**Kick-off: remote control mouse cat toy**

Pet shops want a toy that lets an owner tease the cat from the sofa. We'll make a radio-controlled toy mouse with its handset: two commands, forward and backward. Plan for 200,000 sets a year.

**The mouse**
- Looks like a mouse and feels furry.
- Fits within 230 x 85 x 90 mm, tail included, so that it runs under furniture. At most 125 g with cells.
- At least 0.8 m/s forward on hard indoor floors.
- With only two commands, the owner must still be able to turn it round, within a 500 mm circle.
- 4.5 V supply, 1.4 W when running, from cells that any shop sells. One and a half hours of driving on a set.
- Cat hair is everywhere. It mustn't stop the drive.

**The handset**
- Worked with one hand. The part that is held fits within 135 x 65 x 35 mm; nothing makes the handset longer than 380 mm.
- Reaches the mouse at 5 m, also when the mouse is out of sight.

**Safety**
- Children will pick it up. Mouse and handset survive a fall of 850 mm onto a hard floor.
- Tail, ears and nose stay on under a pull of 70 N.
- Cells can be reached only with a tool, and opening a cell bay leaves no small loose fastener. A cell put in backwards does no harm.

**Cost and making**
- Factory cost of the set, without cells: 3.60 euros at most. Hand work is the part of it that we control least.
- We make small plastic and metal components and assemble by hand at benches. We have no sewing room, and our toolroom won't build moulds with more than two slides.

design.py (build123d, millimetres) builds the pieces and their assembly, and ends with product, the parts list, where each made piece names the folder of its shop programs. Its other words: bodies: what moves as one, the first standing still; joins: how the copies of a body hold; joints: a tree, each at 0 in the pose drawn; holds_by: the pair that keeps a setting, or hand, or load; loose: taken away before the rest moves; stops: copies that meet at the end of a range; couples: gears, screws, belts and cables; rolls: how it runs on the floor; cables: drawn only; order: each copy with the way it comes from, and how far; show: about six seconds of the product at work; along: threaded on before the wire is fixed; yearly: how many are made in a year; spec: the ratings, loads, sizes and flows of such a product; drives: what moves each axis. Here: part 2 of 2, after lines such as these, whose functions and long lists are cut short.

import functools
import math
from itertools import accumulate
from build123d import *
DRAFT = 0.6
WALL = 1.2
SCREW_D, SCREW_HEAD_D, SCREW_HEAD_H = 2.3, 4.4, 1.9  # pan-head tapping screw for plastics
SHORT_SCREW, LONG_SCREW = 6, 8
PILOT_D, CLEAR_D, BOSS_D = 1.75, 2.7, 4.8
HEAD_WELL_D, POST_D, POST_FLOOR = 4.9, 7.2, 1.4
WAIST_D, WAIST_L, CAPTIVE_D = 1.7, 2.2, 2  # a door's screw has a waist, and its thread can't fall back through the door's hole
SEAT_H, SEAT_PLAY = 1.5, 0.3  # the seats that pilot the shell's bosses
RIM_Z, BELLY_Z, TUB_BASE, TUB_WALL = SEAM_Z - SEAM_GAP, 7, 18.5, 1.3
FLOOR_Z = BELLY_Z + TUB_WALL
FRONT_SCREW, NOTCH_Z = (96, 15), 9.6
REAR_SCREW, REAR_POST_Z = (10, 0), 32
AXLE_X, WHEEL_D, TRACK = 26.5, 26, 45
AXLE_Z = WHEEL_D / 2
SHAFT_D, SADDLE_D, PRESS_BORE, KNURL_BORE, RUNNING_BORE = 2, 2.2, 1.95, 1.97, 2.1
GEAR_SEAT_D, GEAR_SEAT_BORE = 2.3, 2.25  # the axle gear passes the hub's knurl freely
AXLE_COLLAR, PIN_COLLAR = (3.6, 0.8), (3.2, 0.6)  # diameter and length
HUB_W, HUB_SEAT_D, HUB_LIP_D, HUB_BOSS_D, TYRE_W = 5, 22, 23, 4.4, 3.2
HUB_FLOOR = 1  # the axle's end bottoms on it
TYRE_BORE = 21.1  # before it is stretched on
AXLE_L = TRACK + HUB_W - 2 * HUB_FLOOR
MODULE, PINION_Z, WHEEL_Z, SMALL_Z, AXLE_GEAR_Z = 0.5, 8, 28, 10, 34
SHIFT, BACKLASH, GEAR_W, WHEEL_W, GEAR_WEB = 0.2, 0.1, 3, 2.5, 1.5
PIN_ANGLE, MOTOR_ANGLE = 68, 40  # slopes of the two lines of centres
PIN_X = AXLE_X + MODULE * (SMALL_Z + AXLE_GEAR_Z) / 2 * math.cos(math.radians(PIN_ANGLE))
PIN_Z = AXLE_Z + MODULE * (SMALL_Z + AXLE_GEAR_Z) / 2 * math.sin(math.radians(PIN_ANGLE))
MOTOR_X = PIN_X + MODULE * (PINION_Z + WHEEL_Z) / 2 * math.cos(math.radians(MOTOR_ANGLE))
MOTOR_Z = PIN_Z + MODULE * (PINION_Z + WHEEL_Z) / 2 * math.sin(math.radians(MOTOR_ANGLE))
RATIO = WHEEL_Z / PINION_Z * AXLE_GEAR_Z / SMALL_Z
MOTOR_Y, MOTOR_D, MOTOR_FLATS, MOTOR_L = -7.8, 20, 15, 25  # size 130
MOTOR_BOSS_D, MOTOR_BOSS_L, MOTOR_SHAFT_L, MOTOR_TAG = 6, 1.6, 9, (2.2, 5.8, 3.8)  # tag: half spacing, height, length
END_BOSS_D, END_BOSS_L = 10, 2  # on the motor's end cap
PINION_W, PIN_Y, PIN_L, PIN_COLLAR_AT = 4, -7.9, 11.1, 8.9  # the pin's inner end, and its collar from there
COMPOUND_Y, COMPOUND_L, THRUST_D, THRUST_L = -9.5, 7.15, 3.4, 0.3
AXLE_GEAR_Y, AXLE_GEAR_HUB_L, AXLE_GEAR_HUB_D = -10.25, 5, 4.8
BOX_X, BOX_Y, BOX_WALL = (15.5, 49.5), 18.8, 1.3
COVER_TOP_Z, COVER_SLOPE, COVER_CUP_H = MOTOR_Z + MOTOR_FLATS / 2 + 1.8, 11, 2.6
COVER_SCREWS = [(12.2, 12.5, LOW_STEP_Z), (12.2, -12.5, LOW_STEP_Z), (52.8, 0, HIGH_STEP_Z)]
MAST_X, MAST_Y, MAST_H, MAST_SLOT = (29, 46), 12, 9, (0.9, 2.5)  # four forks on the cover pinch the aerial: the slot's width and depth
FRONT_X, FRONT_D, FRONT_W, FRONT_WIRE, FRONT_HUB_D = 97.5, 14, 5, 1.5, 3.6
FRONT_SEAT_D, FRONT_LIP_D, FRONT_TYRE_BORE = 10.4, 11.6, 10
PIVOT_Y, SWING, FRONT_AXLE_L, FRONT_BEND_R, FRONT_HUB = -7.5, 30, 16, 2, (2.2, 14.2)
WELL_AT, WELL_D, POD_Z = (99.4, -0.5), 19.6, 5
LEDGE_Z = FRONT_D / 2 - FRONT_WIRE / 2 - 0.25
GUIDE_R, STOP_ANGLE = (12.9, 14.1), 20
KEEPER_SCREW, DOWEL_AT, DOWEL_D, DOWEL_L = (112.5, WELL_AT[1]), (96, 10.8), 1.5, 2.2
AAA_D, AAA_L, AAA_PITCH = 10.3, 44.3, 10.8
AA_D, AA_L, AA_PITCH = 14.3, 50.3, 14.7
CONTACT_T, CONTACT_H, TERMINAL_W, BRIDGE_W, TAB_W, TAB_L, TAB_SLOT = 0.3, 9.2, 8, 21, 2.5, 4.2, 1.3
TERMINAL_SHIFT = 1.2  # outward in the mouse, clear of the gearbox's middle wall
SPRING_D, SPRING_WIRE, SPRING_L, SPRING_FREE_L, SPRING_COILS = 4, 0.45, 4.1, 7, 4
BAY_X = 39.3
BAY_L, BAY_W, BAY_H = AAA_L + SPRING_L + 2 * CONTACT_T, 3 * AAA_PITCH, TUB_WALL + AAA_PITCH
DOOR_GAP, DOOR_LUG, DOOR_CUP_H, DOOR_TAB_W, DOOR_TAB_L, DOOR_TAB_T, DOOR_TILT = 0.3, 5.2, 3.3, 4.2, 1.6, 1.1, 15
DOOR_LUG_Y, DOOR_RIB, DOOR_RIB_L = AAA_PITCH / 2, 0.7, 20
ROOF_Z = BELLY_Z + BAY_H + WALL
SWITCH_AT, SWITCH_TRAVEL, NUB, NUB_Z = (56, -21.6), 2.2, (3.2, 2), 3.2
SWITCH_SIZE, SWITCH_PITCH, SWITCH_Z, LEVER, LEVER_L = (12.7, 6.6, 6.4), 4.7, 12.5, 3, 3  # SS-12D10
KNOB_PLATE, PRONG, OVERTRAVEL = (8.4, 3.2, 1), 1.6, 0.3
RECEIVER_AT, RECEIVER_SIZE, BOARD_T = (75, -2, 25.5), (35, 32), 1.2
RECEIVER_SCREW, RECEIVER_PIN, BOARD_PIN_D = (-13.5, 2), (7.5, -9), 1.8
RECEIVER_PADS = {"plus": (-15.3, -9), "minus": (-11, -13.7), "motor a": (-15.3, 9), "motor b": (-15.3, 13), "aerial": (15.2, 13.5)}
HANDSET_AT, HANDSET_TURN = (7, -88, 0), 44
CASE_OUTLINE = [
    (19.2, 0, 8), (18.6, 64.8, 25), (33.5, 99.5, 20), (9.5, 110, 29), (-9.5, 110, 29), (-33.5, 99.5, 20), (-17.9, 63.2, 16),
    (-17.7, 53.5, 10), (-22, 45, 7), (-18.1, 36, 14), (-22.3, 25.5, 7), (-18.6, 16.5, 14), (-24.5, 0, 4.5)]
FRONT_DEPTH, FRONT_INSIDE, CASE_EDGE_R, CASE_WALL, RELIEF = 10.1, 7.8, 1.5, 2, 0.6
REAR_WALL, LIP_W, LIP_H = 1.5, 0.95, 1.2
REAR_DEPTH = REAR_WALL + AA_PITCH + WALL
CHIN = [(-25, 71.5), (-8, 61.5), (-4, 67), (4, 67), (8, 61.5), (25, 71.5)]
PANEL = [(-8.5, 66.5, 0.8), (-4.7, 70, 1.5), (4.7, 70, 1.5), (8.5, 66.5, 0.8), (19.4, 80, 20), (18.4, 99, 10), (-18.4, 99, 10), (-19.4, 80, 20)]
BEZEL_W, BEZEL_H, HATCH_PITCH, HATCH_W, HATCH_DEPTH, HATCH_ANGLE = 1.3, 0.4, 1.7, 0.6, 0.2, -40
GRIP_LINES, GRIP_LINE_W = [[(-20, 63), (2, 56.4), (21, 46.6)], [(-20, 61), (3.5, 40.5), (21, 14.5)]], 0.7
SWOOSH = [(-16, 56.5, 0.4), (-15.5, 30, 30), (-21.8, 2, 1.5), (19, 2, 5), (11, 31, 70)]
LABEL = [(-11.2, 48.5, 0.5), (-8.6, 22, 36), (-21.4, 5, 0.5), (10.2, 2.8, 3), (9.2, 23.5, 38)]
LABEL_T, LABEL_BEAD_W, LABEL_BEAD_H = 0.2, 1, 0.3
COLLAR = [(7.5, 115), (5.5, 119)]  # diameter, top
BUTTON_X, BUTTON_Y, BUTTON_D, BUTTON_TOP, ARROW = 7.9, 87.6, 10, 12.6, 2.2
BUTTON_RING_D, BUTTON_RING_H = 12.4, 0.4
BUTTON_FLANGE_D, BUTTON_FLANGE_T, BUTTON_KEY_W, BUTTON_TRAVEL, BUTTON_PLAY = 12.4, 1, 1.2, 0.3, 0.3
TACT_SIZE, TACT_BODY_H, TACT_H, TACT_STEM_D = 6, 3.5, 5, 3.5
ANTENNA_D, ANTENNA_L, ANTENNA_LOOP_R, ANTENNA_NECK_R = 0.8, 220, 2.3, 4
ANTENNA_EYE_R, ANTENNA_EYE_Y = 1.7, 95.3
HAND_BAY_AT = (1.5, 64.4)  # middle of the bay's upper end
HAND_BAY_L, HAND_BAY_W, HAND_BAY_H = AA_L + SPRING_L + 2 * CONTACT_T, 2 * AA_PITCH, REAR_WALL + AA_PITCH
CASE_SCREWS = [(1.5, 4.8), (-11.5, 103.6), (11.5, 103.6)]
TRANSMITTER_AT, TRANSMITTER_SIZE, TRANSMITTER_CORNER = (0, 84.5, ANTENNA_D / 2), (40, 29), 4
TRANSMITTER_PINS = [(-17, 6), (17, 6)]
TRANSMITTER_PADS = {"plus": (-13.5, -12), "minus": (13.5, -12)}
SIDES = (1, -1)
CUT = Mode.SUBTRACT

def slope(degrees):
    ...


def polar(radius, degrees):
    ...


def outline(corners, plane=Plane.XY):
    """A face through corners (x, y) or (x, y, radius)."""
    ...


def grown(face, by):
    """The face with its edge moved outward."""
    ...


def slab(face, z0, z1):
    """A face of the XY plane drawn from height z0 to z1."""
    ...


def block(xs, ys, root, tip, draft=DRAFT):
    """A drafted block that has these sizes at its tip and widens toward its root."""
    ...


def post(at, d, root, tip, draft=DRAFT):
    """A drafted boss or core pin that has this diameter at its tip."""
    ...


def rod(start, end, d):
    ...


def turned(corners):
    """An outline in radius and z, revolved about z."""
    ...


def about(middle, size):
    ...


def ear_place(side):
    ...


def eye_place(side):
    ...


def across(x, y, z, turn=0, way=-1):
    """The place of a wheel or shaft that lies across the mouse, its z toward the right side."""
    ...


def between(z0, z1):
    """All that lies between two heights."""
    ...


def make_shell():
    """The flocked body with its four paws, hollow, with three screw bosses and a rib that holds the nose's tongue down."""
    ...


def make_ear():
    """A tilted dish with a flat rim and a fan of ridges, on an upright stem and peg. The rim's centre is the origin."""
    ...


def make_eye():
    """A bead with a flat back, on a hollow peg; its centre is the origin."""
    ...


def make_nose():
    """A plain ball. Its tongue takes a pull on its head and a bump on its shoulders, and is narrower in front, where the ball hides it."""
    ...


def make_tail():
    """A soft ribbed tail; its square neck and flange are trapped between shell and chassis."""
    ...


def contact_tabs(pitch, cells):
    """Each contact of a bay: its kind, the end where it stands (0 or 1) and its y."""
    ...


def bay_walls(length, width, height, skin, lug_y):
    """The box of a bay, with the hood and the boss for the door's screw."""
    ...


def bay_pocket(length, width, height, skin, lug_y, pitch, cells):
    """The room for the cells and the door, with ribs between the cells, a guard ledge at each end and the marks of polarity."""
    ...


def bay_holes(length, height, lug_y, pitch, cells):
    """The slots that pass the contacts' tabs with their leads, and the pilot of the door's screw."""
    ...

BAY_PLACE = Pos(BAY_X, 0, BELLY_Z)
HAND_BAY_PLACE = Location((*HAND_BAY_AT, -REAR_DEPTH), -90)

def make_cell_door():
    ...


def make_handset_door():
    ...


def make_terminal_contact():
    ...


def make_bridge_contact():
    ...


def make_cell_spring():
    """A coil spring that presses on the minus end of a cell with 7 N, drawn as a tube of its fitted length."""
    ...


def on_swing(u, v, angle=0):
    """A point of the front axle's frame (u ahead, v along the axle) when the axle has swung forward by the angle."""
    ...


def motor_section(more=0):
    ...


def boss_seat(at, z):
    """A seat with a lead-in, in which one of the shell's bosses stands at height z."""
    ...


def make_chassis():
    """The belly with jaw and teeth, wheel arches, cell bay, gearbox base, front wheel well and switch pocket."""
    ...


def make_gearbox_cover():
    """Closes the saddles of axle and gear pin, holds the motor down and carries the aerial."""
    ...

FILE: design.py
def make_axle_keeper():
    """Lid of the front wheel's well, with the swing's pivot and a curved, greased guide whose ends are the stops.

    A spigot and a dowel locate it, a screw of its own holds it, and its ears pilot the shell's front bosses.
    The turning hub bears on the guide and rolls along it: to the square stop going forward, to the other in reverse."""
    ears = [(FRONT_SCREW[0], side * FRONT_SCREW[1]) for side in SIDES]
    pivot, hub = (FRONT_X, PIVOT_Y), FRONT_HUB_D / 2
    with BuildPart() as keeper:
        with BuildSketch(Plane.XY.offset(RIM_Z)):
            with Locations(WELL_AT):
                Circle(WELL_D / 2 + 0.6)
            with Locations((FRONT_SCREW[0], 0)):
                Rectangle(BOSS_D + 1.4, 2 * FRONT_SCREW[1])
            with Locations(((WELL_AT[0] + KEEPER_SCREW[0]) / 2, KEEPER_SCREW[1])):
                SlotCenterToCenter(KEEPER_SCREW[0] - WELL_AT[0], BOSS_D + 1.4)
        extrude(amount=WALL)
        add([post(at, POST_D + 0.3, RIM_Z, RIM_Z + WALL + SEAT_H) for at in ears])
        add([boss_seat(at, RIM_Z + WALL) for at in ears] + [post(at, CLEAR_D, RIM_Z, RIM_Z + WALL, 0) for at in (*ears, KEEPER_SCREW)], mode=CUT)
        add(post(DOWEL_AT, DOWEL_D, RIM_Z, RIM_Z - DOWEL_L))
        chamfer(keeper.faces().sort_by(Axis.Z)[0].edges(), 0.3)
        add(post(WELL_AT, WELL_D - 0.1, RIM_Z, RIM_Z - 1, 5))
        add(post(WELL_AT, WELL_D - 2.1, RIM_Z - 1, RIM_Z, 5), mode=CUT)
        split(bisect_by=Plane.YZ.offset(BAY_X + BAY_L + WALL + 2), keep=Keep.TOP)
        add(post(pivot, FRONT_WIRE + 2.2, RIM_Z, FRONT_D / 2 + FRONT_BEND_R + 1))
        more = (RIM_Z - LEDGE_Z) * slope(DRAFT)
        guide = outline([(GUIDE_R[0] + more, LEDGE_Z + 0.15), (GUIDE_R[1], LEDGE_Z + 0.15), (GUIDE_R[1] + more, RIM_Z), (GUIDE_R[0], RIM_Z)],
                        Plane((*pivot, 0), x_dir=(*polar(1, 90 - SWING - STOP_ANGLE), 0), z_dir=(*polar(1, -SWING - STOP_ANGLE), 0)))
        revolve(guide, Axis((*pivot, 0), (0, 0, 1)), SWING + 2 * STOP_ANGLE)
        add(slab(outline([on_swing(-hub, 10), on_swing(-hub, 17), on_swing(hub, 17, SWING), on_swing(hub, 10, SWING)]), 0, FRONT_D / 2 + hub), mode=CUT)
        add(post(pivot, FRONT_WIRE + 0.2, FRONT_D / 2, RIM_Z, 0), mode=CUT)
    return keeper.part


def make_front_axle():
    """Steel wire."""
    with BuildPart() as axle:
        with BuildLine():
            FilletPolyline((0, FRONT_AXLE_L, 0), (0, 0, 0), (0, 0, RIM_Z - FRONT_D / 2 - 0.02), radius=FRONT_BEND_R)
        with BuildSketch(Plane.XZ.offset(-FRONT_AXLE_L)):
            Circle(FRONT_WIRE / 2)
        sweep()
    return axle.part


def make_front_wheel():
    """A wheel with a groove for its tyre and a long hub, whose far end runs in the keeper's guide."""
    bore, hub, half = FRONT_WIRE / 2 + 0.1, FRONT_HUB_D / 2, FRONT_W / 2
    seat, lip, groove = FRONT_SEAT_D / 2, FRONT_LIP_D / 2, TYRE_W / 2 + 0.05
    near, far = (v + PIVOT_Y for v in FRONT_HUB)
    side = [(hub, 0.7), (seat - WALL, 0.7), (seat - WALL + 0.1, half), (lip, half), (lip, groove), (seat, groove)]
    return turned([(bore, near), (hub - 0.05, near), *((r, -z) for r, z in side), *side[::-1], (hub - 0.05, far), (bore, far)])


def gear_face(teeth, shift):
    """Involute teeth of 20 degrees; one tooth lies on x."""
    pitch_r, pressure = MODULE * teeth / 2, math.radians(20)
    base, root, tip = pitch_r * math.cos(pressure), pitch_r - MODULE * (1.25 - shift), pitch_r + MODULE * (0.95 + shift)
    thick = MODULE * (math.pi / 2 + 2 * shift * math.tan(pressure)) - BACKLASH / 2

    def half(r):
        a = math.acos(min(base / r, 1))
        return math.degrees(thick / (2 * pitch_r) + math.tan(pressure) - pressure - math.tan(a) + a)

    low = max(base, root)
    flank = [low, (low + tip) / 2, tip]
    with BuildSketch() as gear:
        with BuildLine():
            for k in range(teeth):
                at = k * 360 / teeth
                for side in SIDES:
                    ThreePointArc(*[polar(r, at + side * half(r)) for r in flank])
                    if root < low:
                        Line(polar(root, at + side * half(low)), polar(low, at + side * half(low)))
                Line(polar(tip, at - half(tip)), polar(tip, at + half(tip)))
                Line(polar(root, at + half(low)), polar(root, at + 360 / teeth - half(low)))
        make_face()
    face = gear.face()
    return face if face.normal_at().Z > 0 else -face


def bore(d, z0, z1):
    """A bore with a lead-in at each end."""
    r = d / 2
    return turned([(0, z0), (r + 0.2, z0), (r, z0 + 0.35), (r, z1 - 0.35), (r + 0.2, z1), (0, z1)])


def make_pinion():
    """Pressed on the knurled end of the motor's shaft until the two are flush."""
    with BuildPart() as pinion:
        extrude(gear_face(PINION_Z, SHIFT), PINION_W)
        add(bore(PRESS_BORE, 0, PINION_W), mode=CUT)
    return pinion.part


def gear_recess(face, depth, inner, outer):
    """The ring that is cored out of a gear between hub and rim."""
    return turned([(inner, face), (inner + 0.1, face - depth), (outer - 0.1, face - depth), (outer, face)])


def make_compound_gear():
    """Runs greased on the gear pin, between the middle wall and the pin's collar."""
    with BuildPart() as gear:
        add(post((0, 0), THRUST_D, THRUST_L, 0, 0))
        add(slab(gear_face(SMALL_Z, SHIFT), THRUST_L, COMPOUND_L - WHEEL_W))
        add(slab(gear_face(WHEEL_Z, -SHIFT), COMPOUND_L - WHEEL_W, COMPOUND_L))
        add(gear_recess(COMPOUND_L, WHEEL_W - GEAR_WEB, 2.3, 5), mode=CUT)
        add(bore(RUNNING_BORE, 0, COMPOUND_L), mode=CUT)
    return gear.part


def make_axle_gear():
    """Pressed on the axle's knurled seat, up to its collar."""
    with BuildPart() as gear:
        extrude(gear_face(AXLE_GEAR_Z, -SHIFT), GEAR_W)
        add(gear_recess(GEAR_W, GEAR_W - GEAR_WEB, AXLE_GEAR_HUB_D / 2 + 0.1, 6.4), mode=CUT)
        add(post((0, 0), AXLE_GEAR_HUB_D, GEAR_W, AXLE_GEAR_HUB_L))
        add(bore(GEAR_SEAT_BORE, 0, AXLE_GEAR_HUB_L), mode=CUT)
    return gear.part


def shaft_outline(start, end, steps, point=0.3):
    """Half the section of a wire shaft with pointed ends; steps are the corners of what is upset on it."""
    r = SHAFT_D / 2
    return [(0, start), (r - point, start), (r, start + point), *steps, (r, end - point), (r - point, end), (0, end)]


def axle_outline():
    (collar_d, collar_l), seat, stop = AXLE_COLLAR, -AXLE_GEAR_Y, AXLE_GEAR_HUB_L - AXLE_GEAR_Y
    return shaft_outline(*about(0, AXLE_L), [(SHAFT_D / 2, seat), (GEAR_SEAT_D / 2, seat + 0.5), (GEAR_SEAT_D / 2, stop), (collar_d / 2, stop),
                                             (collar_d / 2, stop + collar_l), (SHAFT_D / 2, stop + collar_l)])


def pin_outline():
    (collar_d, collar_l), r = PIN_COLLAR, SHAFT_D / 2
    return shaft_outline(0, PIN_L, [(r, PIN_COLLAR_AT), (collar_d / 2, PIN_COLLAR_AT), (collar_d / 2, PIN_COLLAR_AT + collar_l), (r, PIN_COLLAR_AT + collar_l)], 0.15)


def make_rear_axle():
    """Steel wire, knurled under the hubs, with a thicker knurled seat and a collar for the gear."""
    return turned(axle_outline())


def make_gear_pin():
    """Steel wire that lies still in two saddles, shut in between the motor's face and, by its collar, the outer wall."""
    return turned(pin_outline())


def make_hub():
    """A white dished wheel with a groove for the tyre, pressed on until the axle bottoms in it; z points outward."""
    half, seat, lip, boss = HUB_W / 2, HUB_SEAT_D / 2, HUB_LIP_D / 2, HUB_BOSS_D / 2
    groove, thrust = TYRE_W / 2 + 0.05, BOX_Y + 0.5 - TRACK / 2
    with BuildPart() as hub:
        add(turned([(0, half), (lip - 0.2, half), (lip, half - 0.2), (lip, groove), (seat, groove), (seat, -groove), (lip, -groove), (lip, -half), (seat - WALL + 0.1, -half),
                    (seat - WALL, half - WALL, 0.5), (boss + 0.1, half - WALL, 0.5), (boss, thrust), (0, thrust)]))
        add(bore(KNURL_BORE, thrust, half) & between(thrust, half - HUB_FLOOR), mode=CUT)
    return hub.part


def rubber_ring(bore_d, tread_d):
    """A thin tyre, stretched 4% into its groove, which widens its tread too. It is drawn as moulded"""
    half = TYRE_W / 2
    return turned([(bore_d / 2, -half), (tread_d / 2, -half, 1.1), (tread_d / 2, half, 1.1), (bore_d / 2, half)])


def make_tyre():
    return rubber_ring(TYRE_BORE, WHEEL_D)


def make_front_tyre():
    """Grips as the rear tyres do, so that the swung wheel can scrub them round the arc."""
    return rubber_ring(FRONT_TYRE_BORE, FRONT_D)


def make_switch_knob():
    """The red nub under the belly; its fork takes the switch's lever."""
    length, width, thick = KNOB_PLATE
    gap = LEVER / 2 + 0.05
    with BuildPart() as knob:
        add(block(about(0, length), about(0, width), 0, thick, 0))
        add(block(about(0, NUB[0] - 0.1), about(0, NUB[1] - 0.1), 0, NUB_Z - FLOOR_Z))
        add([block((side * gap, side * (gap + PRONG)), about(0, width), thick, SWITCH_Z - FLOOR_Z - 0.15, 0) for side in SIDES])
    return knob.part


def make_receiver_board():
    with BuildPart() as board:
        with BuildSketch():
            RectangleRounded(*RECEIVER_SIZE, 1.5)
            with Locations(RECEIVER_SCREW):
                Circle(CLEAR_D / 2, mode=CUT)
            with Locations(RECEIVER_PIN):
                Circle(BOARD_PIN_D / 2 + 0.15, mode=CUT)
        extrude(amount=BOARD_T)
    return board.part


# The handset

def case_body(depth, inset=0, edge_r=CASE_EDGE_R):
    """One half of the case from the parting at z = 0; with an inset, the room inside it."""
    with BuildPart() as half:
        add(slab(grown(outline(CASE_OUTLINE), -inset) if inset else outline(CASE_OUTLINE), 0, depth))
        draft(half.faces().sort_by(Axis.Z)[1:-1], Plane.XY, math.copysign(1, depth))
        fillet(half.faces().sort_by(Axis.Z)[-1 if depth > 0 else 0].edges(), edge_r)
    return half.solid()


def lip_ring(gap):
    return grown(outline(CASE_OUTLINE), LIP_W - CASE_WALL + gap)


def collar(way):
    """Half of the stepped collar from which the antenna comes."""
    (d0, y0), (d1, y1) = COLLAR
    root = max(y for _, y, _ in CASE_OUTLINE) - 0.8
    whole = Rot(-90, 0, 0) * turned([(0, root), (d0 / 2, root), (d0 / 2, y0, 0.6), (d1 / 2, y0), (d1 / 2, y1, 0.6), (0, y1)])
    return (whole & between(*sorted((0, way * d0)))).solid()


def antenna_way():
    """The antenna's groove through collar and lip."""
    d = ANTENNA_D + 0.25
    return rod((0, ANTENNA_EYE_Y + 8, 0), (0, COLLAR[1][1] + 1, 0), d)


def board_spots(spots):
    return [(TRANSMITTER_AT[0] + x, TRANSMITTER_AT[1] + y) for x, y in spots]


def make_front_case():
    """Round head with a cross-hatched panel in a bezel and a ring round each button; grip with finger scallops, two curved lines and a raised sweep with a bead round the label."""
    face_z, board_top = FRONT_DEPTH - RELIEF, TRANSMITTER_AT[2] + BOARD_T
    buttons = [(side * BUTTON_X, BUTTON_Y) for side in SIDES]
    eye, root = (ANTENNA_EYE_R, ANTENNA_EYE_Y), FRONT_INSIDE + 0.3
    with BuildPart() as case:
        add(case_body(FRONT_DEPTH))
        add(slab(outline([*CHIN, (CHIN[-1][0], -5), (CHIN[0][0], -5)]), face_z, FRONT_DEPTH + 1), mode=CUT)
        add(slab(grown(outline(PANEL), BEZEL_W), face_z, FRONT_DEPTH + BEZEL_H))
        add(slab(outline(PANEL), face_z, FRONT_DEPTH + 1), mode=CUT)
        with BuildSketch(Plane.XY.offset(face_z)):
            for angle in (HATCH_ANGLE, -HATCH_ANGLE):
                with Locations(Location((0, BUTTON_Y), angle)):
                    with GridLocations(0, HATCH_PITCH, 1, 25):
                        Rectangle(60, HATCH_W)
            add(grown(outline(PANEL), -0.4), mode=Mode.INTERSECT)
            with Locations(*buttons):
                Circle(BUTTON_RING_D / 2 + 0.2, mode=CUT)
        extrude(amount=-HATCH_DEPTH, mode=CUT)
        add([post(at, BUTTON_RING_D, face_z, face_z + BUTTON_RING_H, 0) for at in buttons])
        with BuildSketch(Plane.XY.offset(face_z - HATCH_DEPTH)):
            for line in GRIP_LINES:
                SlotArc(Edge.make_three_point_arc(*line), GRIP_LINE_W)
        extrude(amount=1, mode=CUT)
        add(slab((outline(SWOOSH) & grown(outline(CASE_OUTLINE), -CASE_EDGE_R - 0.3)).face(), face_z, FRONT_DEPTH))
        add(slab((grown(outline(LABEL), 0.3 + LABEL_BEAD_W) & grown(outline(CASE_OUTLINE), -CASE_EDGE_R - 0.4)).face(), face_z, FRONT_DEPTH + LABEL_BEAD_H))
        add(slab(grown(outline(LABEL), 0.3), face_z + LABEL_T, FRONT_DEPTH + 1), mode=CUT)
        add(collar(1))
        add([case_body(FRONT_INSIDE, CASE_WALL, 0.6), slab(lip_ring(0.1), 0, LIP_H + 0.2), antenna_way()], mode=CUT)
        add([post(at, BOSS_D, root, 0) for at in CASE_SCREWS] + [post(eye, BOSS_D, root, board_top)])
        add(block(about(CASE_SCREWS[0][0], 2.6), (1.5, CASE_SCREWS[0][1]), root, LIP_H + 0.4))
        add([block(about(x, 3), (y + 1, y + 3.4), root, LIP_H + 0.4) for x, y in CASE_SCREWS[1:]])
        for at in board_spots(TRANSMITTER_PINS):
            add([post(at, BOARD_PIN_D + 1.4, root, board_top), post(at, BOARD_PIN_D, board_top, TRANSMITTER_AT[2] - 0.2, 0)])
        for side in SIDES:  # keys for the buttons
            add(block(about(side * BUTTON_X, BUTTON_KEY_W), about(BUTTON_Y - side * (BUTTON_FLANGE_D / 2 + 0.1), 1.4), root, FRONT_INSIDE - BUTTON_FLANGE_T - 0.8, 0))
        add([post(at, BUTTON_D + 0.4, FRONT_INSIDE - 0.1, FRONT_DEPTH + 1, 0) for at in buttons], mode=CUT)
        add([post(at, PILOT_D, -1, FRONT_INSIDE - 0.2) for at in CASE_SCREWS] + [post(eye, PILOT_D, -1, LONG_SCREW + 0.2)], mode=CUT)
    return case.part


def case_wells(more=0):
    return [post(at, HEAD_WELL_D + 2 * more, -REAR_DEPTH - 1, -POST_FLOOR + more) for at in CASE_SCREWS]


def make_rear_case():
    """The back of the handset, with the bay for two AA cells, the lip and posts under the switches."""
    floor = REAR_WALL - REAR_DEPTH
    with BuildPart() as room:
        add(case_body(floor, CASE_WALL, 0.6))
        add([HAND_BAY_PLACE * s for s in bay_walls(HAND_BAY_L, HAND_BAY_W, HAND_BAY_H, REAR_WALL, 0)], mode=CUT)
        add(block((HAND_BAY_AT[0], 30), (HAND_BAY_AT[1] - HAND_BAY_L - WALL + 0.1, HAND_BAY_AT[1] + WALL - 0.1), floor - 1, 1, 0), mode=CUT)
        add([post(at, POST_D, floor - 1, 0) for at in CASE_SCREWS], mode=CUT)
    with BuildPart() as case:
        add([case_body(-REAR_DEPTH), collar(-1)])
        add(room.part, mode=CUT)
        add(slab((lip_ring(0) - grown(outline(CASE_OUTLINE), -CASE_WALL - 0.01)).face(), 0, LIP_H))
        add([post((side * BUTTON_X, BUTTON_Y), 2.8, floor - 0.3, TRANSMITTER_AT[2] - 0.05) for side in SIDES])
        add([antenna_way(), block(about(0, ANTENNA_D + 0.25), (ANTENNA_EYE_Y + 8, COLLAR[0][1]), 0, LIP_H + 1, 0)], mode=CUT)
        add([*case_wells(), HAND_BAY_PLACE * bay_pocket(HAND_BAY_L, HAND_BAY_W, HAND_BAY_H, REAR_WALL, 0, AA_PITCH, 2)], mode=CUT)
        add([HAND_BAY_PLACE * s for s in bay_holes(HAND_BAY_L, HAND_BAY_H, 0, AA_PITCH, 2)], mode=CUT)
        add([post(at, CLEAR_D, -POST_FLOOR - 1, 0, 0) for at in CASE_SCREWS], mode=CUT)
    return case.part


def make_button():
    """A hollow red key with a sunk arrow, a notched flange and a stem that rests on the switch; the case leaves the flange some play."""
    r, flange, high = BUTTON_D / 2, BUTTON_FLANGE_D / 2, FRONT_INSIDE - BUTTON_PLAY
    low = high - BUTTON_FLANGE_T
    stem_z, under = TRANSMITTER_AT[2] + BOARD_T + TACT_H, BUTTON_TOP - 1.4
    with BuildPart() as button:
        add(turned([(0, BUTTON_TOP), (r - 0.05, BUTTON_TOP, 1), (r, high), (flange, high), (flange, low), (r - 1.1, low),
                    (r - WALL, under), (1.15, under), (1.05, stem_z), (0, stem_z)]))
        add(block(about(0, BUTTON_KEY_W + 0.3), (-flange - 1, -flange + 0.8), low - 1, FRONT_INSIDE + 1, 0), mode=CUT)
        with BuildSketch(Plane.XY.offset(BUTTON_TOP)):
            RegularPolygon(ARROW, 3, rotation=90)
        extrude(amount=-0.25, mode=CUT)
    return button.part


def antenna_runs():
    """The wire from its eye to its tip: a straight length, or a bend's angle (to the left) and radius."""
    lean = 50
    rise = (ANTENNA_NECK_R + ANTENNA_LOOP_R) * math.sin(math.radians(lean)) + ANTENNA_LOOP_R + ANTENNA_D / 2
    return [(-290, ANTENNA_EYE_R), COLLAR[1][1] + ANTENNA_L - ANTENNA_EYE_Y - rise, (-lean, ANTENNA_NECK_R), (305, ANTENNA_LOOP_R)]


def antenna_start():
    """The free end of the eye, and the wire's heading there."""
    x, y = polar(ANTENNA_EYE_R, 180 - antenna_runs()[0][0])
    return (ANTENNA_EYE_R + x, ANTENNA_EYE_Y + y), polar(1, 90 - antenna_runs()[0][0])


def make_antenna():
    """Spring wire with a looped tip; its eye lies under the board's screw."""
    at, heading = (Vector(*v) for v in antenna_start())
    with BuildPart() as antenna:
        with BuildSketch(Plane(at, z_dir=heading)):
            Circle(ANTENNA_D / 2)
        with BuildLine():
            for run in antenna_runs():
                edge = JernArc(at, heading, run[1], run[0]) if isinstance(run, tuple) else Line(at, at + heading * run)
                at, heading = edge @ 1, edge % 1
        sweep()
    return antenna.part


def make_label():
    """The plain self-adhesive film in the grip's recess."""
    with BuildPart() as label:
        extrude(outline(LABEL), LABEL_T)
    return label.part


def transmitter_outline():
    (x0, x1), (y0, y1) = (about(0, size) for size in TRANSMITTER_SIZE)
    cut = TRANSMITTER_CORNER
    return [(x0 + cut, y0), (x1 - cut, y0), (x1, y0 + 2 * cut), (x1, y1), (x0, y1), (x0, y0 + 2 * cut)]


ANTENNA_SCREW = (ANTENNA_EYE_R - TRANSMITTER_AT[0], ANTENNA_EYE_Y - TRANSMITTER_AT[1])


def make_transmitter_board():
    with BuildPart() as board:
        with BuildSketch():
            add(outline(transmitter_outline()))
            with Locations(ANTENNA_SCREW):
                Circle(CLEAR_D / 2, mode=CUT)
            with Locations(*TRANSMITTER_PINS):
                Circle(BOARD_PIN_D / 2 + 0.15, mode=CUT)
        extrude(amount=BOARD_T)
    return board.part



def make_screw(length):
    r, head = SCREW_D / 2, SCREW_HEAD_D / 2
    with BuildPart() as screw:
        add(turned([(0, -length), (0.25, -length), (r, 0.8 * SCREW_D - length), (r, 0), (head, 0), (head, 1.1), (1.45, SCREW_HEAD_H), (0, SCREW_HEAD_H)]))
        with BuildSketch(Plane.XY.offset(SCREW_HEAD_H)):
            Rectangle(2.3, 0.5)
            Rectangle(0.5, 2.3)
        extrude(amount=-1, mode=CUT)
    return screw.part


def make_door_screw():
    with BuildPart() as screw:
        add(make_screw(LONG_SCREW))
        add(turned([(WAIST_D / 2, 0), (SCREW_D, 0), (SCREW_D, -WAIST_L), (WAIST_D / 2, -WAIST_L)]), mode=CUT)
    return screw.part


def make_cell(d, length, button_d):
    r, shoulder = d / 2, length - 1.2
    return turned([(0, 0), (r, 0, 0.5), (r, shoulder, 0.5), (button_d / 2, shoulder), (button_d / 2, length), (0, length)])


def make_motor_can():
    """Can with magnets, bushes, end cap and two solder tags; the front face lies at z = 0."""
    spacing, height, length = MOTOR_TAG
    with BuildPart() as can:
        extrude(motor_section(), -MOTOR_L)
        add([post((0, 0), MOTOR_BOSS_D, 0, MOTOR_BOSS_L, 0), post((0, 0), END_BOSS_D, -MOTOR_L, -MOTOR_L - END_BOSS_L, 0)])
        add([block(about(side * spacing, 2), about(height, 0.3), -MOTOR_L, -MOTOR_L - length, 0) for side in SIDES])
        add([post((0, 0), MOTOR_FLATS - 1.6, -1, 5 - MOTOR_L, 0), post((0, 0), SHAFT_D + 0.06, -MOTOR_L - END_BOSS_L, MOTOR_BOSS_L, 0)], mode=CUT)
    return can.part


def make_motor_rotor():
    with BuildPart() as rotor:
        add([post((0, 0), SHAFT_D, -MOTOR_L - END_BOSS_L, MOTOR_SHAFT_L, 0), post((0, 0), MOTOR_FLATS - 2.4, -4, -14, 0), post((0, 0), 4, -1.1, 5.1 - MOTOR_L, 0)])
    return rotor.part


def make_capacitor():
    """A ceramic disc whose two leads end under the motor's tags."""
    spacing, height, _ = MOTOR_TAG
    with BuildPart() as disc:
        add(Pos(0, 1.5) * turned([(0, -0.7), (2.5, -0.7, 0.6), (2.5, 0.7, 0.6), (0, 0.7)]))
        add([rod((side * (spacing - 0.5), 2, 0), (side * (spacing - 0.5), height - 0.15, 0), 0.5) for side in SIDES])
    return disc.part


def make_switch_body():
    length, width, height = SWITCH_SIZE
    with BuildPart() as switch:
        add(block(about(0, length), about(0, width), 0, height, 0))
        add([block(about(x, 0.6), about(0, 1.2), height, height + 3, 0) for x in (-SWITCH_PITCH, 0, SWITCH_PITCH)])
        add([block(about(0, LEVER + SWITCH_TRAVEL), about(0, LEVER + 0.1), 0, 0.5, 0), block(about(0, 7 + SWITCH_TRAVEL), about(0, 4.6), 0.5, 2, 0)], mode=CUT)
    return switch.part


def make_switch_lever():
    with BuildPart() as lever:
        add([block(about(0, LEVER), about(0, LEVER), -LEVER_L, 0.55, 0), block(about(0, 7), about(0, 4.5), 0.55, 1.95, 0)])
    return lever.part


def make_tact_body():
    with BuildPart() as switch:
        add(block(about(0, TACT_SIZE), about(0, TACT_SIZE), 0, TACT_BODY_H, 0))
        add([block(about(0, TACT_SIZE + 3), about(side * 2.25, 0.7), 0, 0.3, 0) for side in SIDES])
        add([post((0, 0), TACT_STEM_D + 0.1, 2, TACT_BODY_H, 0), post((0, 0), TACT_STEM_D + 1.1, 2 - BUTTON_TRAVEL, 3, 0)], mode=CUT)
    return switch.part


def make_tact_stem():
    with BuildPart() as stem:
        add([post((0, 0), TACT_STEM_D, 2, TACT_H, 0), post((0, 0), TACT_STEM_D + 1, 2, 3, 0)])
    return stem.part


# Places

HANDSET = Location(HANDSET_AT, HANDSET_TURN) * Rot(90, 0, 0)
TRANSMITTER = HANDSET * Pos(TRANSMITTER_AT)
BAYS = [(BAY_PLACE, BAY_L, BAY_H, AAA_PITCH, 3), (HANDSET * HAND_BAY_PLACE, HAND_BAY_L, HAND_BAY_H, AA_PITCH, 2)]
COMPOUND_TURN = PIN_ANGLE + 180 + 180 / SMALL_Z
PINION_TURN = MOTOR_ANGLE + 180 + 180 / PINION_Z + (MOTOR_ANGLE - COMPOUND_TURN) % (360 / WHEEL_Z) * WHEEL_Z / PINION_Z
MOTOR = across(MOTOR_X, MOTOR_Y, MOTOR_Z)
KNOB_X = SWITCH_AT[0] - SWITCH_TRAVEL / 2


def at_end(bay, end, y):
    """The place of a contact at one end of a bay, under its roof."""
    place, length, height = bay[:3]
    return place * Location((end * length, y, height), end * 180)


def contact_places(kind):
    return [at_end(bay, end, y) for bay in BAYS for name, end, y in contact_tabs(*bay[3:]) if name == kind]


def minus_ends(bay, out, down):
    """A place at the minus end of each cell, so far out from the contact and down from the roof, z along the cell; the cells lie head to tail."""
    pitch, cells = bay[3:]
    return [at_end(bay, (k + 1) % 2, (k - (cells - 1) / 2) * pitch) * Pos(CONTACT_T + out, 0, -down) * Rot(0, 90, 0) for k in range(cells)]


def spring_places(bay):
    return minus_ends(bay, 0, min(bay[3] / 2, CONTACT_H - SPRING_D / 2 - 0.2))


def cell_places(bay):
    return minus_ends(bay, SPRING_L, bay[3] / 2)


def point(place, x=0, y=0, z=0):
    return [round(v, 3) for v in (place * Pos(x, y, z)).position]


def way(place, x=0, y=0, z=0):
    return [round(a - b, 4) for a, b in zip((place * Pos(x, y, z)).position, place.position)]


if __name__ == "__main__":
    ear, eye, hub, tyre, button = make_ear(), make_eye(), make_hub(), make_tyre(), make_button()

    terminal, bridge, spring = make_terminal_contact(), make_bridge_contact(), make_cell_spring()
    short_screw, long_screw, door_screw = make_screw(SHORT_SCREW), make_screw(LONG_SCREW), make_door_screw()
    aaa, aa, tact_body, tact_stem = make_cell(AAA_D, AAA_L, 3.7), make_cell(AA_D, AA_L, 5.1), make_tact_body(), make_tact_stem()
    wheels = [across(AXLE_X, side * TRACK / 2, AXLE_Z, way=side) for side in SIDES]
    switches = [HANDSET * Pos(side * BUTTON_X, BUTTON_Y, TRANSMITTER_AT[2] + BOARD_T) for side in SIDES]
    upward = Rot(180, 0, 0)
    assembly = Compound(children=[
        Location() * make_chassis(),  # Chassis-1
        Location() * make_shell(),  # Shell-1
        *[ear_place(side) * ear for side in SIDES],  # Ear
        *[eye_place(side) * eye for side in SIDES],  # Eye
        Location() * make_nose(),  # Nose-1
        Location() * make_tail(),  # Tail-1
        Location() * make_gearbox_cover(),  # Gearbox cover-1
        MOTOR * make_motor_can(),  # Motor can-1
        MOTOR * make_motor_rotor(),  # Motor rotor-1
        MOTOR * Pos(0, 0, -MOTOR_L - MOTOR_TAG[2] + 0.8) * make_capacitor(),  # Motor capacitor-1
        across(MOTOR_X, MOTOR_Y - MOTOR_SHAFT_L + PINION_W, MOTOR_Z, PINION_TURN) * make_pinion(),  # Pinion-1
        across(PIN_X, PIN_Y, PIN_Z) * make_gear_pin(),  # Gear pin-1
        across(PIN_X, COMPOUND_Y, PIN_Z, COMPOUND_TURN) * make_compound_gear(),  # Compound gear-1
        across(AXLE_X, AXLE_GEAR_Y, AXLE_Z, PIN_ANGLE) * make_axle_gear(),  # Axle gear-1
        across(AXLE_X, 0, AXLE_Z) * make_rear_axle(),  # Rear axle-1
        *[place * hub for place in wheels],  # Hub
        *[place * tyre for place in wheels],  # Tyre
        Pos(FRONT_X, PIVOT_Y, FRONT_D / 2) * make_front_axle(),  # Front axle-1
        across(FRONT_X, 0, FRONT_D / 2, way=1) * make_front_wheel(),  # Front wheel-1
        across(FRONT_X, 0, FRONT_D / 2, way=1) * make_front_tyre(),  # Front tyre-1
        Location() * make_axle_keeper(),  # Axle keeper-1
        Pos(KNOB_X, SWITCH_AT[1], FLOOR_Z) * make_switch_knob(),  # Switch knob-1
        Pos(*SWITCH_AT, SWITCH_Z) * make_switch_body(),  # Power switch-1
        Pos(KNOB_X, SWITCH_AT[1], SWITCH_Z) * make_switch_lever(),  # Power switch lever-1
        Pos(RECEIVER_AT) * make_receiver_board(),  # Receiver board-1
        BAY_PLACE * make_cell_door(),  # Cell door-1
        *[place * terminal for place in contact_places("terminal")],  # Terminal contact
        *[place * bridge for place in contact_places("bridge")],  # Bridge contact
        *[place * spring for bay in BAYS for place in spring_places(bay)],  # Cell spring
        *[place * aaa for place in cell_places(BAYS[0])],  # AAA cell
        *[place * aa for place in cell_places(BAYS[1])],  # AA cell
        HANDSET * make_front_case(),  # Front case-1
        HANDSET * make_rear_case(),  # Rear case-1
        HANDSET * HAND_BAY_PLACE * make_handset_door(),  # Handset door-1
        *[HANDSET * Location((side * BUTTON_X, BUTTON_Y, 0), 90 - side * 90) * button for side in SIDES],  # Button
        TRANSMITTER * make_transmitter_board(),  # Transmitter board-1
        *[place * tact_body for place in switches],  # Tactile switch
        *[place * tact_stem for place in switches],  # Tactile switch stem
        HANDSET * make_antenna(),  # Antenna-1
        HANDSET * Pos(0, 0, FRONT_DEPTH - RELIEF + LABEL_T) * make_label(),  # Label-1
        Pos(*REAR_SCREW, REAR_POST_Z - POST_FLOOR) * upward * long_screw,  # Shell screw-1
        *[Pos(FRONT_SCREW[0], side * FRONT_SCREW[1], RIM_Z - POST_FLOOR) * upward * long_screw for side in SIDES],  # Shell screw
        *[Pos(x, y, z + COVER_CUP_H + WALL) * short_screw for x, y, z in COVER_SCREWS],  # Screw
        Pos(RECEIVER_AT) * Pos(*RECEIVER_SCREW, BOARD_T) * short_screw,  # Screw-4
        Pos(*KEEPER_SCREW, RIM_Z + WALL) * short_screw,  # Screw-5
        BAY_PLACE * Pos(-DOOR_LUG, DOOR_LUG_Y, DOOR_CUP_H - WALL) * upward * door_screw,  # Door screw-1
        HANDSET * Pos(ANTENNA_EYE_R, ANTENNA_EYE_Y, -ANTENNA_D / 2) * upward * long_screw,  # Antenna screw-1
        *[HANDSET * Pos(*at, -POST_FLOOR) * upward * short_screw for at in CASE_SCREWS],  # Screw
        HANDSET * HAND_BAY_PLACE * Pos(-DOOR_LUG, 0, DOOR_CUP_H - WALL) * upward * door_screw,  # Door screw-2
    ])


def made(name, material, finish, **more):
    return {name: {"folder": name.lower().replace(" ", "_"), "material": material, "finish": finish, **more}}


def copies(name, *numbers):
    return [f"{name}-{n}" for n in numbers]


def put(names, side, travel, **more):
    return {"put": names, "from": side, "travel": travel, **more}


def lead(colour, points, first, last, place=Location(), body="chassis"):
    """A 28 AWG lead through these points, with its heading at each end."""
    spots = [Vector(p) for p in points]
    headings = [Vector(first), *((c - b).normalized() + (b - a).normalized() for a, b, c in zip(spots, spots[1:], spots[2:])), Vector(last)]
    return {"d": 1, "finish": colour + " plastic", "through": [[body, point(place, *p), way(place, *h.normalized())] for p, h in zip(spots, headings)]}


def pad(name):
    """A solder pad on top of the receiver."""
    return point(Pos(RECEIVER_AT), *RECEIVER_PADS[name], BOARD_T)


def aerial():
    """Stiff wire from the receiver, round the four forks on the gearbox cover and forward again."""
    (rear, front), y, z = MAST_X, MAST_Y, COVER_TOP_Z + MAST_H - MAST_SLOT[1] + 0.7
    forks = [(front + 3, y, z), (front, y, z), (rear, y, z), (rear - 3, y, z)]
    return lead("white", [pad("aerial"), (88, 9, 33), (78, 5, 37), (63, 8, 41.5), *forks, (rear - 10, 0, z), *((x, -y, z) for x, y, z in forks[::-1]), (62, -9, 42), (73, -5, 39)],
                UP, (1, 0.3, -0.2))


def handset_lead(colour, name, side):
    """From a terminal's tab to the transmitter, with a loop over the cell bay that lets the case be laid open."""
    x, tab_y, (pad_x, pad_y) = HAND_BAY_AT[0] + side * AA_PITCH / 2, HAND_BAY_AT[1] - 2.5, board_spots([TRANSMITTER_PADS[name]])[0]
    points = [(x, tab_y, CONTACT_T + 0.5), (x, 49, 1), (x, 36, 1.2), (x + side * 2.8, 32.3, 3.6), (x + side * 5.6, 36, 6), (x + side * 5.6, 52, 6),
              (pad_x, pad_y - 5, 5.8), (pad_x, pad_y, TRANSMITTER_AT[2] + BOARD_T)]
    return lead(colour, points, (0, -1, 0), DOWN, HANDSET, "handset")


def sprung(n):
    """A spring is soldered to its contact on the bench, before the contact goes into the plastic."""
    return {"group": f"sprung contact {n}", "steps": [{"put": [SPRING_SEATS[n - 1]]},
                                                      put([f"Cell spring-{n}"], way([p for bay in BAYS for p in spring_places(bay)][n - 1], z=1), 8)]}


def door_step(name, bay, skin):
    """A door goes in tilted, tabs first, and swings shut."""
    place, length = bay[:2]
    back, down = polar(DOOR_TAB_L + 0.4, DOOR_TILT)
    return {"put": [name], "turn": {"at": point(place, length + WALL + 0.3, 0, skin + 0.1), "axis": way(place, y=-1), "angle": DOOR_TILT},
            "path": [way(place, -back, 0, -down), way(place, z=-20)]}


def driven(distance, **more):
    return {"drive": math.degrees(distance / (WHEEL_D / 2)), "apart": distance, **more}


RUN = 200
UP, DOWN, LEFT, RIGHT = [0, 0, 1], [0, 0, -1], [0, 1, 0], [0, -1, 0]
FACE, BACK = way(HANDSET, z=1), way(HANDSET, z=-1)
BLACK, RED, WHITE, STEEL = "#1b1b1d plastic", "#e5322d plastic", "#f1f1ee plastic", "nickel"
MOTOR_NAME = "brushed DC motor, size 130, 3 to 6 V, 10000 rpm, 1 mN m rated, 3.5 mN m and 1.2 A stalled, 9 mm shaft with a knurled end"
SWITCH_NAME = "slide switch SS-12D10, SPDT, 2.2 mm travel with detent, 125 V 2 A"
TACT_NAME = "tactile switch 6 x 6 x 5 SMD with return dome, 1.6 N, 12 V 50 mA"
TAB_Z, TAG_Y, TAG_Z = ROOF_Z + CONTACT_T + 0.5, MOTOR_Y + MOTOR_L + 3, MOTOR_Z + MOTOR_TAG[1] + 0.65
TAB_Y = AAA_PITCH + TERMINAL_SHIFT
SWITCH_PIN_Z = SWITCH_Z + SWITCH_SIZE[2] + 3
SPRING_SEATS = ["Bridge contact-1", "Bridge contact-2", "Terminal contact-2", "Bridge contact-3", "Terminal contact-4"]
HANDSET_COPIES = ["Rear case-1", "Front case-1", "Handset door-1", "Transmitter board-1", "Antenna-1", "Label-1", "Bridge contact-3",
                  *copies("Terminal contact", 3, 4), *copies("Cell spring", 4, 5), *copies("AA cell", 1, 2),
                  *copies("Tactile switch", 1, 2), "Antenna screw-1", "Door screw-2", *copies("Screw", 6, 7, 8)]

product = {
    "name": "Radio-controlled toy mouse with handset",
    "yearly": 200000,
    "pieces": {
        **made("Shell", "ABS", "#707072 felt"),  # nylon flock on sprayed glue
        **made("Chassis", "ABS", "#39393b plastic"),
        **made("Cell door", "ABS", "#39393b plastic"),
        **made("Gearbox cover", "ABS", BLACK),
        **made("Axle keeper", "ABS", BLACK),
        **made("Ear", "ABS", BLACK),
        **made("Eye", "ABS", BLACK),
        **made("Nose", "ABS", BLACK),
        **made("Tail", "TPU", "black rubber"),  # Shore 90 A
        **made("Pinion", "acetal (POM)", WHITE),
        **made("Compound gear", "PA6", WHITE),
        **made("Axle gear", "acetal (POM)", WHITE),
        **made("Rear axle", "cold-heading steel C10C", STEEL),
        **made("Gear pin", "cold-heading steel C10C", STEEL),
        **made("Hub", "ABS", WHITE),
        **made("Tyre", "rubber NR", "black rubber"),
        **made("Front axle", "stainless steel 304", "stainless steel"),
        **made("Front wheel", "acetal (POM)", BLACK),
        **made("Front tyre", "rubber NR", "black rubber"),
        **made("Switch knob", "ABS", RED),
        **made("Receiver board", "FR4", "green plastic"),
        **made("Terminal contact", "steel DC01", STEEL, set=True),
        **made("Bridge contact", "steel DC01", STEEL, set=True),
        **made("Cell spring", "spring steel", STEEL),
        **made("Front case", "ABS", "#28282a plastic"),
        **made("Rear case", "ABS", "#28282a plastic"),
        **made("Handset door", "ABS", "#28282a plastic"),
        **made("Button", "ABS", RED),
        **made("Transmitter board", "FR4", "green plastic"),
        **made("Antenna", "stainless spring steel 301", "stainless steel"),
        **made("Label", "PET", "#f0552d plastic"),
        "Motor can": {"bought": MOTOR_NAME, "finish": "zinc steel", "material": "steel", "grams": 10.5},
        "Motor rotor": {"bought": MOTOR_NAME, "finish": "steel", "material": "steel", "grams": 4.5},
        "Motor capacitor": {"bought": "ceramic disc capacitor 100 nF 50 V, brush suppression", "finish": "#d9772b plastic", "material": "ceramic", "grams": 0.1},
        "Power switch": {"bought": SWITCH_NAME, "finish": "zinc steel", "material": "steel", "grams": 1.2},
        "Power switch lever": {"bought": SWITCH_NAME, "finish": BLACK, "material": "acetal (POM)", "grams": 0.1},
        "Tactile switch": {"bought": TACT_NAME, "finish": BLACK, "material": "PA6", "grams": 0.2},
        "Tactile switch stem": {"bought": TACT_NAME, "finish": BLACK, "material": "PA6", "grams": 0.05},
        "AAA cell": {"bought": "CELL AAA", "grams": 11.5},
        "AA cell": {"bought": "CELL AA", "grams": 23},
        "Screw": {"bought": f"TAPPING {SCREW_D}x{SHORT_SCREW}"},
        "Shell screw": {"bought": f"TAPPING {SCREW_D}x{LONG_SCREW}"},
        "Antenna screw": {"bought": f"TAPPING {SCREW_D}x{LONG_SCREW}"},
        "Door screw": {"bought": f"captive pan-head tapping screw {SCREW_D} x {LONG_SCREW} with a waisted shank, for battery doors", "finish": "zinc steel", "material": "steel", "grams": 0.35,
                       "threads": [{"male": True, "d": SCREW_D, "pitch": -1, "from": [0, 0, -WAIST_L], "to": [0, 0, -LONG_SCREW]}]},
    },
    "bodies": {
        "chassis": ["Chassis-1"],
        "rear wheels": ["Rear axle-1", "Axle gear-1", *copies("Hub", 1, 2), *copies("Tyre", 1, 2)],
        "compound gear": ["Compound gear-1"],
        "rotor": ["Motor rotor-1", "Pinion-1"],
        "front axle": ["Front axle-1"],
        "front wheel": ["Front wheel-1", "Front tyre-1"],
        "knob": ["Switch knob-1", "Power switch lever-1"],
        "handset": HANDSET_COPIES,
        "forward key": ["Button-1", "Tactile switch stem-1"],
        "backward key": ["Button-2", "Tactile switch stem-2"],
    },
    "joins": [
        *[[name, "Shell-1", "glue"] for name in (*copies("Ear", 1, 2), *copies("Eye", 1, 2))],
        ["Nose-1", "Chassis-1", "glue"],
        ["Power switch-1", "Chassis-1", "glue"],
        ["Label-1", "Front case-1", "glue"],
        ["Pinion-1", "Motor rotor-1", "press"],
        *[[name, "Rear axle-1", "press"] for name in ("Axle gear-1", *copies("Hub", 1, 2))],
        *[[tyre, wheel, "press"] for tyre, wheel in (("Tyre-1", "Hub-1"), ("Tyre-2", "Hub-2"), ("Front tyre-1", "Front wheel-1"))],  # stretched on
        ["Motor capacitor-1", "Motor can-1", "solder"],
        *[[f"Cell spring-{n}", seat, "solder"] for n, seat in enumerate(SPRING_SEATS, 1)],
        # Each contact's tab is folded over the roof of its bay
        *[[name, "Chassis-1", "stake"] for name in (*copies("Terminal contact", 1, 2), *copies("Bridge contact", 1, 2))],
        *[[name, "Rear case-1", "stake"] for name in (*copies("Terminal contact", 3, 4), "Bridge contact-3")],
        *[[name, "Transmitter board-1", "solder"] for name in copies("Tactile switch", 1, 2)],
    ],
    "joints": [
        {"name": "drive", "type": "hinge", "on": "chassis", "moves": "rear wheels", "at": [AXLE_X, 0, AXLE_Z], "axis": LEFT},
        {"name": "second shaft", "type": "hinge", "on": "chassis", "moves": "compound gear", "at": [PIN_X, COMPOUND_Y - COMPOUND_L / 2, PIN_Z], "axis": LEFT},
        {"name": "motor", "type": "hinge", "on": "chassis", "moves": "rotor", "at": [MOTOR_X, MOTOR_Y, MOTOR_Z], "axis": LEFT},
        {"name": "swing", "type": "hinge", "on": "chassis", "moves": "front axle", "at": [FRONT_X, PIVOT_Y, RIM_Z - 2], "axis": DOWN, "range": [0, SWING], "holds_by": "load"},  # the way in which the wheel turns sets it
        {"name": "front roll", "type": "hinge", "on": "front axle", "moves": "front wheel", "at": [FRONT_X, 0, FRONT_D / 2], "axis": LEFT},
        {"name": "power", "type": "slide", "on": "chassis", "moves": "knob", "at": [KNOB_X, SWITCH_AT[1], FLOOR_Z], "axis": [1, 0, 0], "range": [0, SWITCH_TRAVEL],
         "holds_by": ["Power switch lever-1", "Power switch-1"]},
        {"name": "apart", "type": "slide", "on": "chassis", "moves": "handset", "at": list(HANDSET_AT), "axis": [-1, 0, 0], "range": [0, RUN], "loose": True},
        *[{"name": name, "type": "slide", "on": "handset", "moves": name + " key", "at": point(HANDSET, side * BUTTON_X, BUTTON_Y, FRONT_INSIDE), "axis": BACK,
           "range": [0, BUTTON_TRAVEL], "holds_by": [f"Tactile switch stem-{n}", f"Tactile switch-{n}"]} for n, side, name in ((1, 1, "forward"), (2, -1, "backward"))],
    ],
    "stops": [
        *[{"joint": "swing", "at": at, "between": ["Front wheel-1", "Axle keeper-1"]} for at in (0, SWING)],
        *[{"joint": "power", "at": at, "between": ["Power switch lever-1", "Power switch-1"]} for at in (0, SWITCH_TRAVEL)],
        *[{"joint": name, "at": at, "between": [f"Tactile switch stem-{n}", f"Tactile switch-{n}"]} for n, name in ((1, "forward"), (2, "backward")) for at in (0, BUTTON_TRAVEL)],
    ],
    "couples": [
        {"follows": "second shaft", "drive": "drive", "ratio": -AXLE_GEAR_Z / SMALL_Z, "between": ["Compound gear-1", "Axle gear-1"]},
        {"follows": "motor", "drive": "second shaft", "ratio": -WHEEL_Z / PINION_Z, "between": ["Pinion-1", "Compound gear-1"]},
    ],
    # 1 and 3.5 mN m at 10,000 rpm through 11.9 : 1, 80% efficient: 1.1 m/s, or 1 m/s after the drop in the bridge. The tyres slip at 7 mN m.
    # In reverse two diodes take 1.6 V off the motor: 0.55 m/s, which asks 0.23 g on the arc of 135 mm.
    "drives": [{"joint": "drive", "by": ["Motor can-1", "Motor rotor-1"], "rated": 0.0095, "peak": 0.033, "speed": round(10000 * 6 / RATIO)}],
    "rolls": {"along": [1, 0, 0], "wheels": [["drive", "Tyre-1"], ["front roll", "Front tyre-1"]], "driven_by": "drive"},  # Tyre-2 is on the same axle
    # Mouse rail: three AAA cells, 4.5 V, 0.3 A running and 1.2 A stalled.
    #   Plus terminal - red lead - power switch (2 A) - red lead - receiver; minus terminal - black lead - receiver.
    #   Through cells and bridge a stall draws 0.85 A. The resettable fuse at the receiver's inlet holds 0.35 A and is sure to trip at 0.7 A.
    #   Motor: the receiver's transistor bridge, through two chokes and the blue and yellow leads. The power switch cuts it, and so does a lost signal.
    #   Receiver's logic: 3.3 V from a zener, 5 mA. Aerial: the white lead, held in the gearbox cover's forks; its far end is free. No lead touches the shell.
    # Handset rail: two AA cells, 3 V, 25 mA while a button is held; red and black leads to the transmitter, which carries both switches and the antenna.
    # The leads are soldered to terminals and motor on the bench, and in place only to the switch's pins and the boards' open faces.
    "cables": [
        lead("red", [(BAY_X + 3, -TAB_Y, TAB_Z), (BOX_X[1] + 1, -TAB_Y, TAB_Z + 0.3), (54, -13.5, 25), (53, -18.5, 28), (SWITCH_AT[0] - SWITCH_PITCH, SWITCH_AT[1], SWITCH_PIN_Z)], (1, 0, 0), DOWN),
        lead("red", [(*SWITCH_AT, SWITCH_PIN_Z), (56.5, -21.3, 28), (58, -18.5, 34), (59.3, -13.5, 34), pad("plus")], UP, DOWN),
        lead("black", [(BAY_X + BAY_L - 3, TAB_Y, TAB_Z), (77, 7, TAB_Z + 0.5), (71, -6, 22), (68.5, -17, 22.5), (67, -21.3, 26.5), (65.5, -19.5, 31.5), (64.3, -16.3, 31), pad("minus")], (-1, 0, 0), DOWN),
        lead("blue", [(MOTOR_X + MOTOR_TAG[0], TAG_Y, TAG_Z), (49, 21, 34.3), (57, 15, 33), pad("motor b")], (1, 0.2, 0), DOWN),
        lead("yellow", [(MOTOR_X - MOTOR_TAG[0], TAG_Y, TAG_Z), (41, TAG_Y + 0.5, 37.5), (50, 19.8, 37), (57.5, 10, 35), pad("motor a")], (1, 0.1, 0.6), DOWN),
        aerial(),
        handset_lead("red", "plus", -1),
        handset_lead("black", "minus", 1),
    ],
    "order": [
        {"put": ["Chassis-1"]},
        put(["Terminal contact-1"], DOWN, 25),
        *[step for n in (1, 2, 3) for step in (sprung(n), put([f"@sprung contact {n}"], DOWN, 25))],
        put(["Switch knob-1"], UP, 20),
        put(["Power switch-1", "Power switch lever-1"], UP, 20),
        {"group": "rear axle", "steps": [
            {"put": ["Rear axle-1"]},
            put(["Axle gear-1"], LEFT, 45),
            put(["Hub-1"], LEFT, 12),
            put(["Hub-2"], RIGHT, 12),
            put(["Tyre-1"], LEFT, 10),
            put(["Tyre-2"], RIGHT, 10)]},
        put(["@rear axle"], UP, 35),
        {"group": "second shaft", "steps": [{"put": ["Gear pin-1"]}, put(["Compound gear-1"], LEFT, 15)]},
        put(["@second shaft"], UP, 25),
        # The pinion is pressed on the bench, with an anvil on the shaft's far end, before the capacitor covers that
        {"group": "motor", "steps": [{"put": ["Motor can-1", "Motor rotor-1"]}, put(["Pinion-1"], RIGHT, 10), put(["Motor capacitor-1"], LEFT, 10)]},
        put(["@motor"], UP, 25),
        put(["Gearbox cover-1"], UP, 35),
        put(copies("Screw", 1, 2, 3), UP, 30),
        {"group": "front wheel", "steps": [{"put": ["Front axle-1"]}, put(["Front wheel-1"], LEFT, 18), put(["Front tyre-1"], LEFT, 14)]},
        put(["@front wheel"], UP, 25),
        put(["Axle keeper-1"], UP, 20),
        put(["Screw-5"], UP, 20),
        put(["Receiver board-1"], UP, 20),
        put(["Screw-4"], UP, 20),
        put(["Tail-1"], UP, 15),
        put(["Nose-1"], UP, 15),
        {"group": "body", "steps": [{"put": ["Shell-1"]}, put([*copies("Ear", 1, 2), *copies("Eye", 1, 2)], UP, 20)]},
        put(["@body"], UP, 45),
        put(copies("Shell screw", 1, 2, 3), DOWN, 40),
        put(copies("AAA cell", 1, 2, 3), DOWN, 20),
        door_step("Cell door-1", BAYS[0], TUB_WALL),
        put(["Door screw-1"], DOWN, 15),
        {"group": "handset", "steps": [
            {"put": ["Front case-1"]},
            put(copies("Button", 1, 2), BACK, 20),
            {"group": "transmitter", "steps": [{"put": ["Transmitter board-1"]}, *[put([f"Tactile switch-{n}", f"Tactile switch stem-{n}"], FACE, 10) for n in (1, 2)]]},
            put(["@transmitter"], BACK, 15),
            put(["Antenna-1"], BACK, 10),
            put(["Antenna screw-1"], BACK, 15),
            {"group": "back", "steps": [{"put": ["Rear case-1"]}, put(["Terminal contact-3"], BACK, 25),
                                        *[step for n in (4, 5) for step in (sprung(n), put([f"@sprung contact {n}"], BACK, 25))]]},
            put(["@back"], BACK, 20),
            put(copies("Screw", 6, 7, 8), BACK, 30),
            put(copies("AA cell", 1, 2), BACK, 25),
            door_step("Handset door-1", BAYS[1], REAR_WALL),
            put(["Door screw-2"], BACK, 15),
            put(["Label-1"], FACE, 10)]},
        put(["@handset"], RIGHT, 40),
    ],
    "show": [
        {"move": {"forward": BUTTON_TRAVEL}, "seconds": 0.3},
        {"move": driven(RUN), "seconds": 2},
        {"move": {"forward": 0}, "seconds": 0.3},
        {"move": {"backward": BUTTON_TRAVEL}, "seconds": 0.3},
        {"move": driven(RUN - 30, swing=SWING), "seconds": 0.6},
        {"move": driven(0), "seconds": 1.6},
        {"move": {"backward": 0}, "seconds": 0.2},
        {"move": {"forward": BUTTON_TRAVEL}, "seconds": 0.2},
        {"move": driven(40, swing=0), "seconds": 0.6},
        {"move": {"forward": 0}, "seconds": 0.2},
        {"move": {"power": SWITCH_TRAVEL}, "seconds": 0.4},
    ],
    "spec": {
        "grams": 193,
        "volts": 4.5, "watts": 1.4, "use": "toy, indoor", "drop_mm": 850, "rpm": 10000,  # the mouse's; the handset runs on 3 V
    },
}
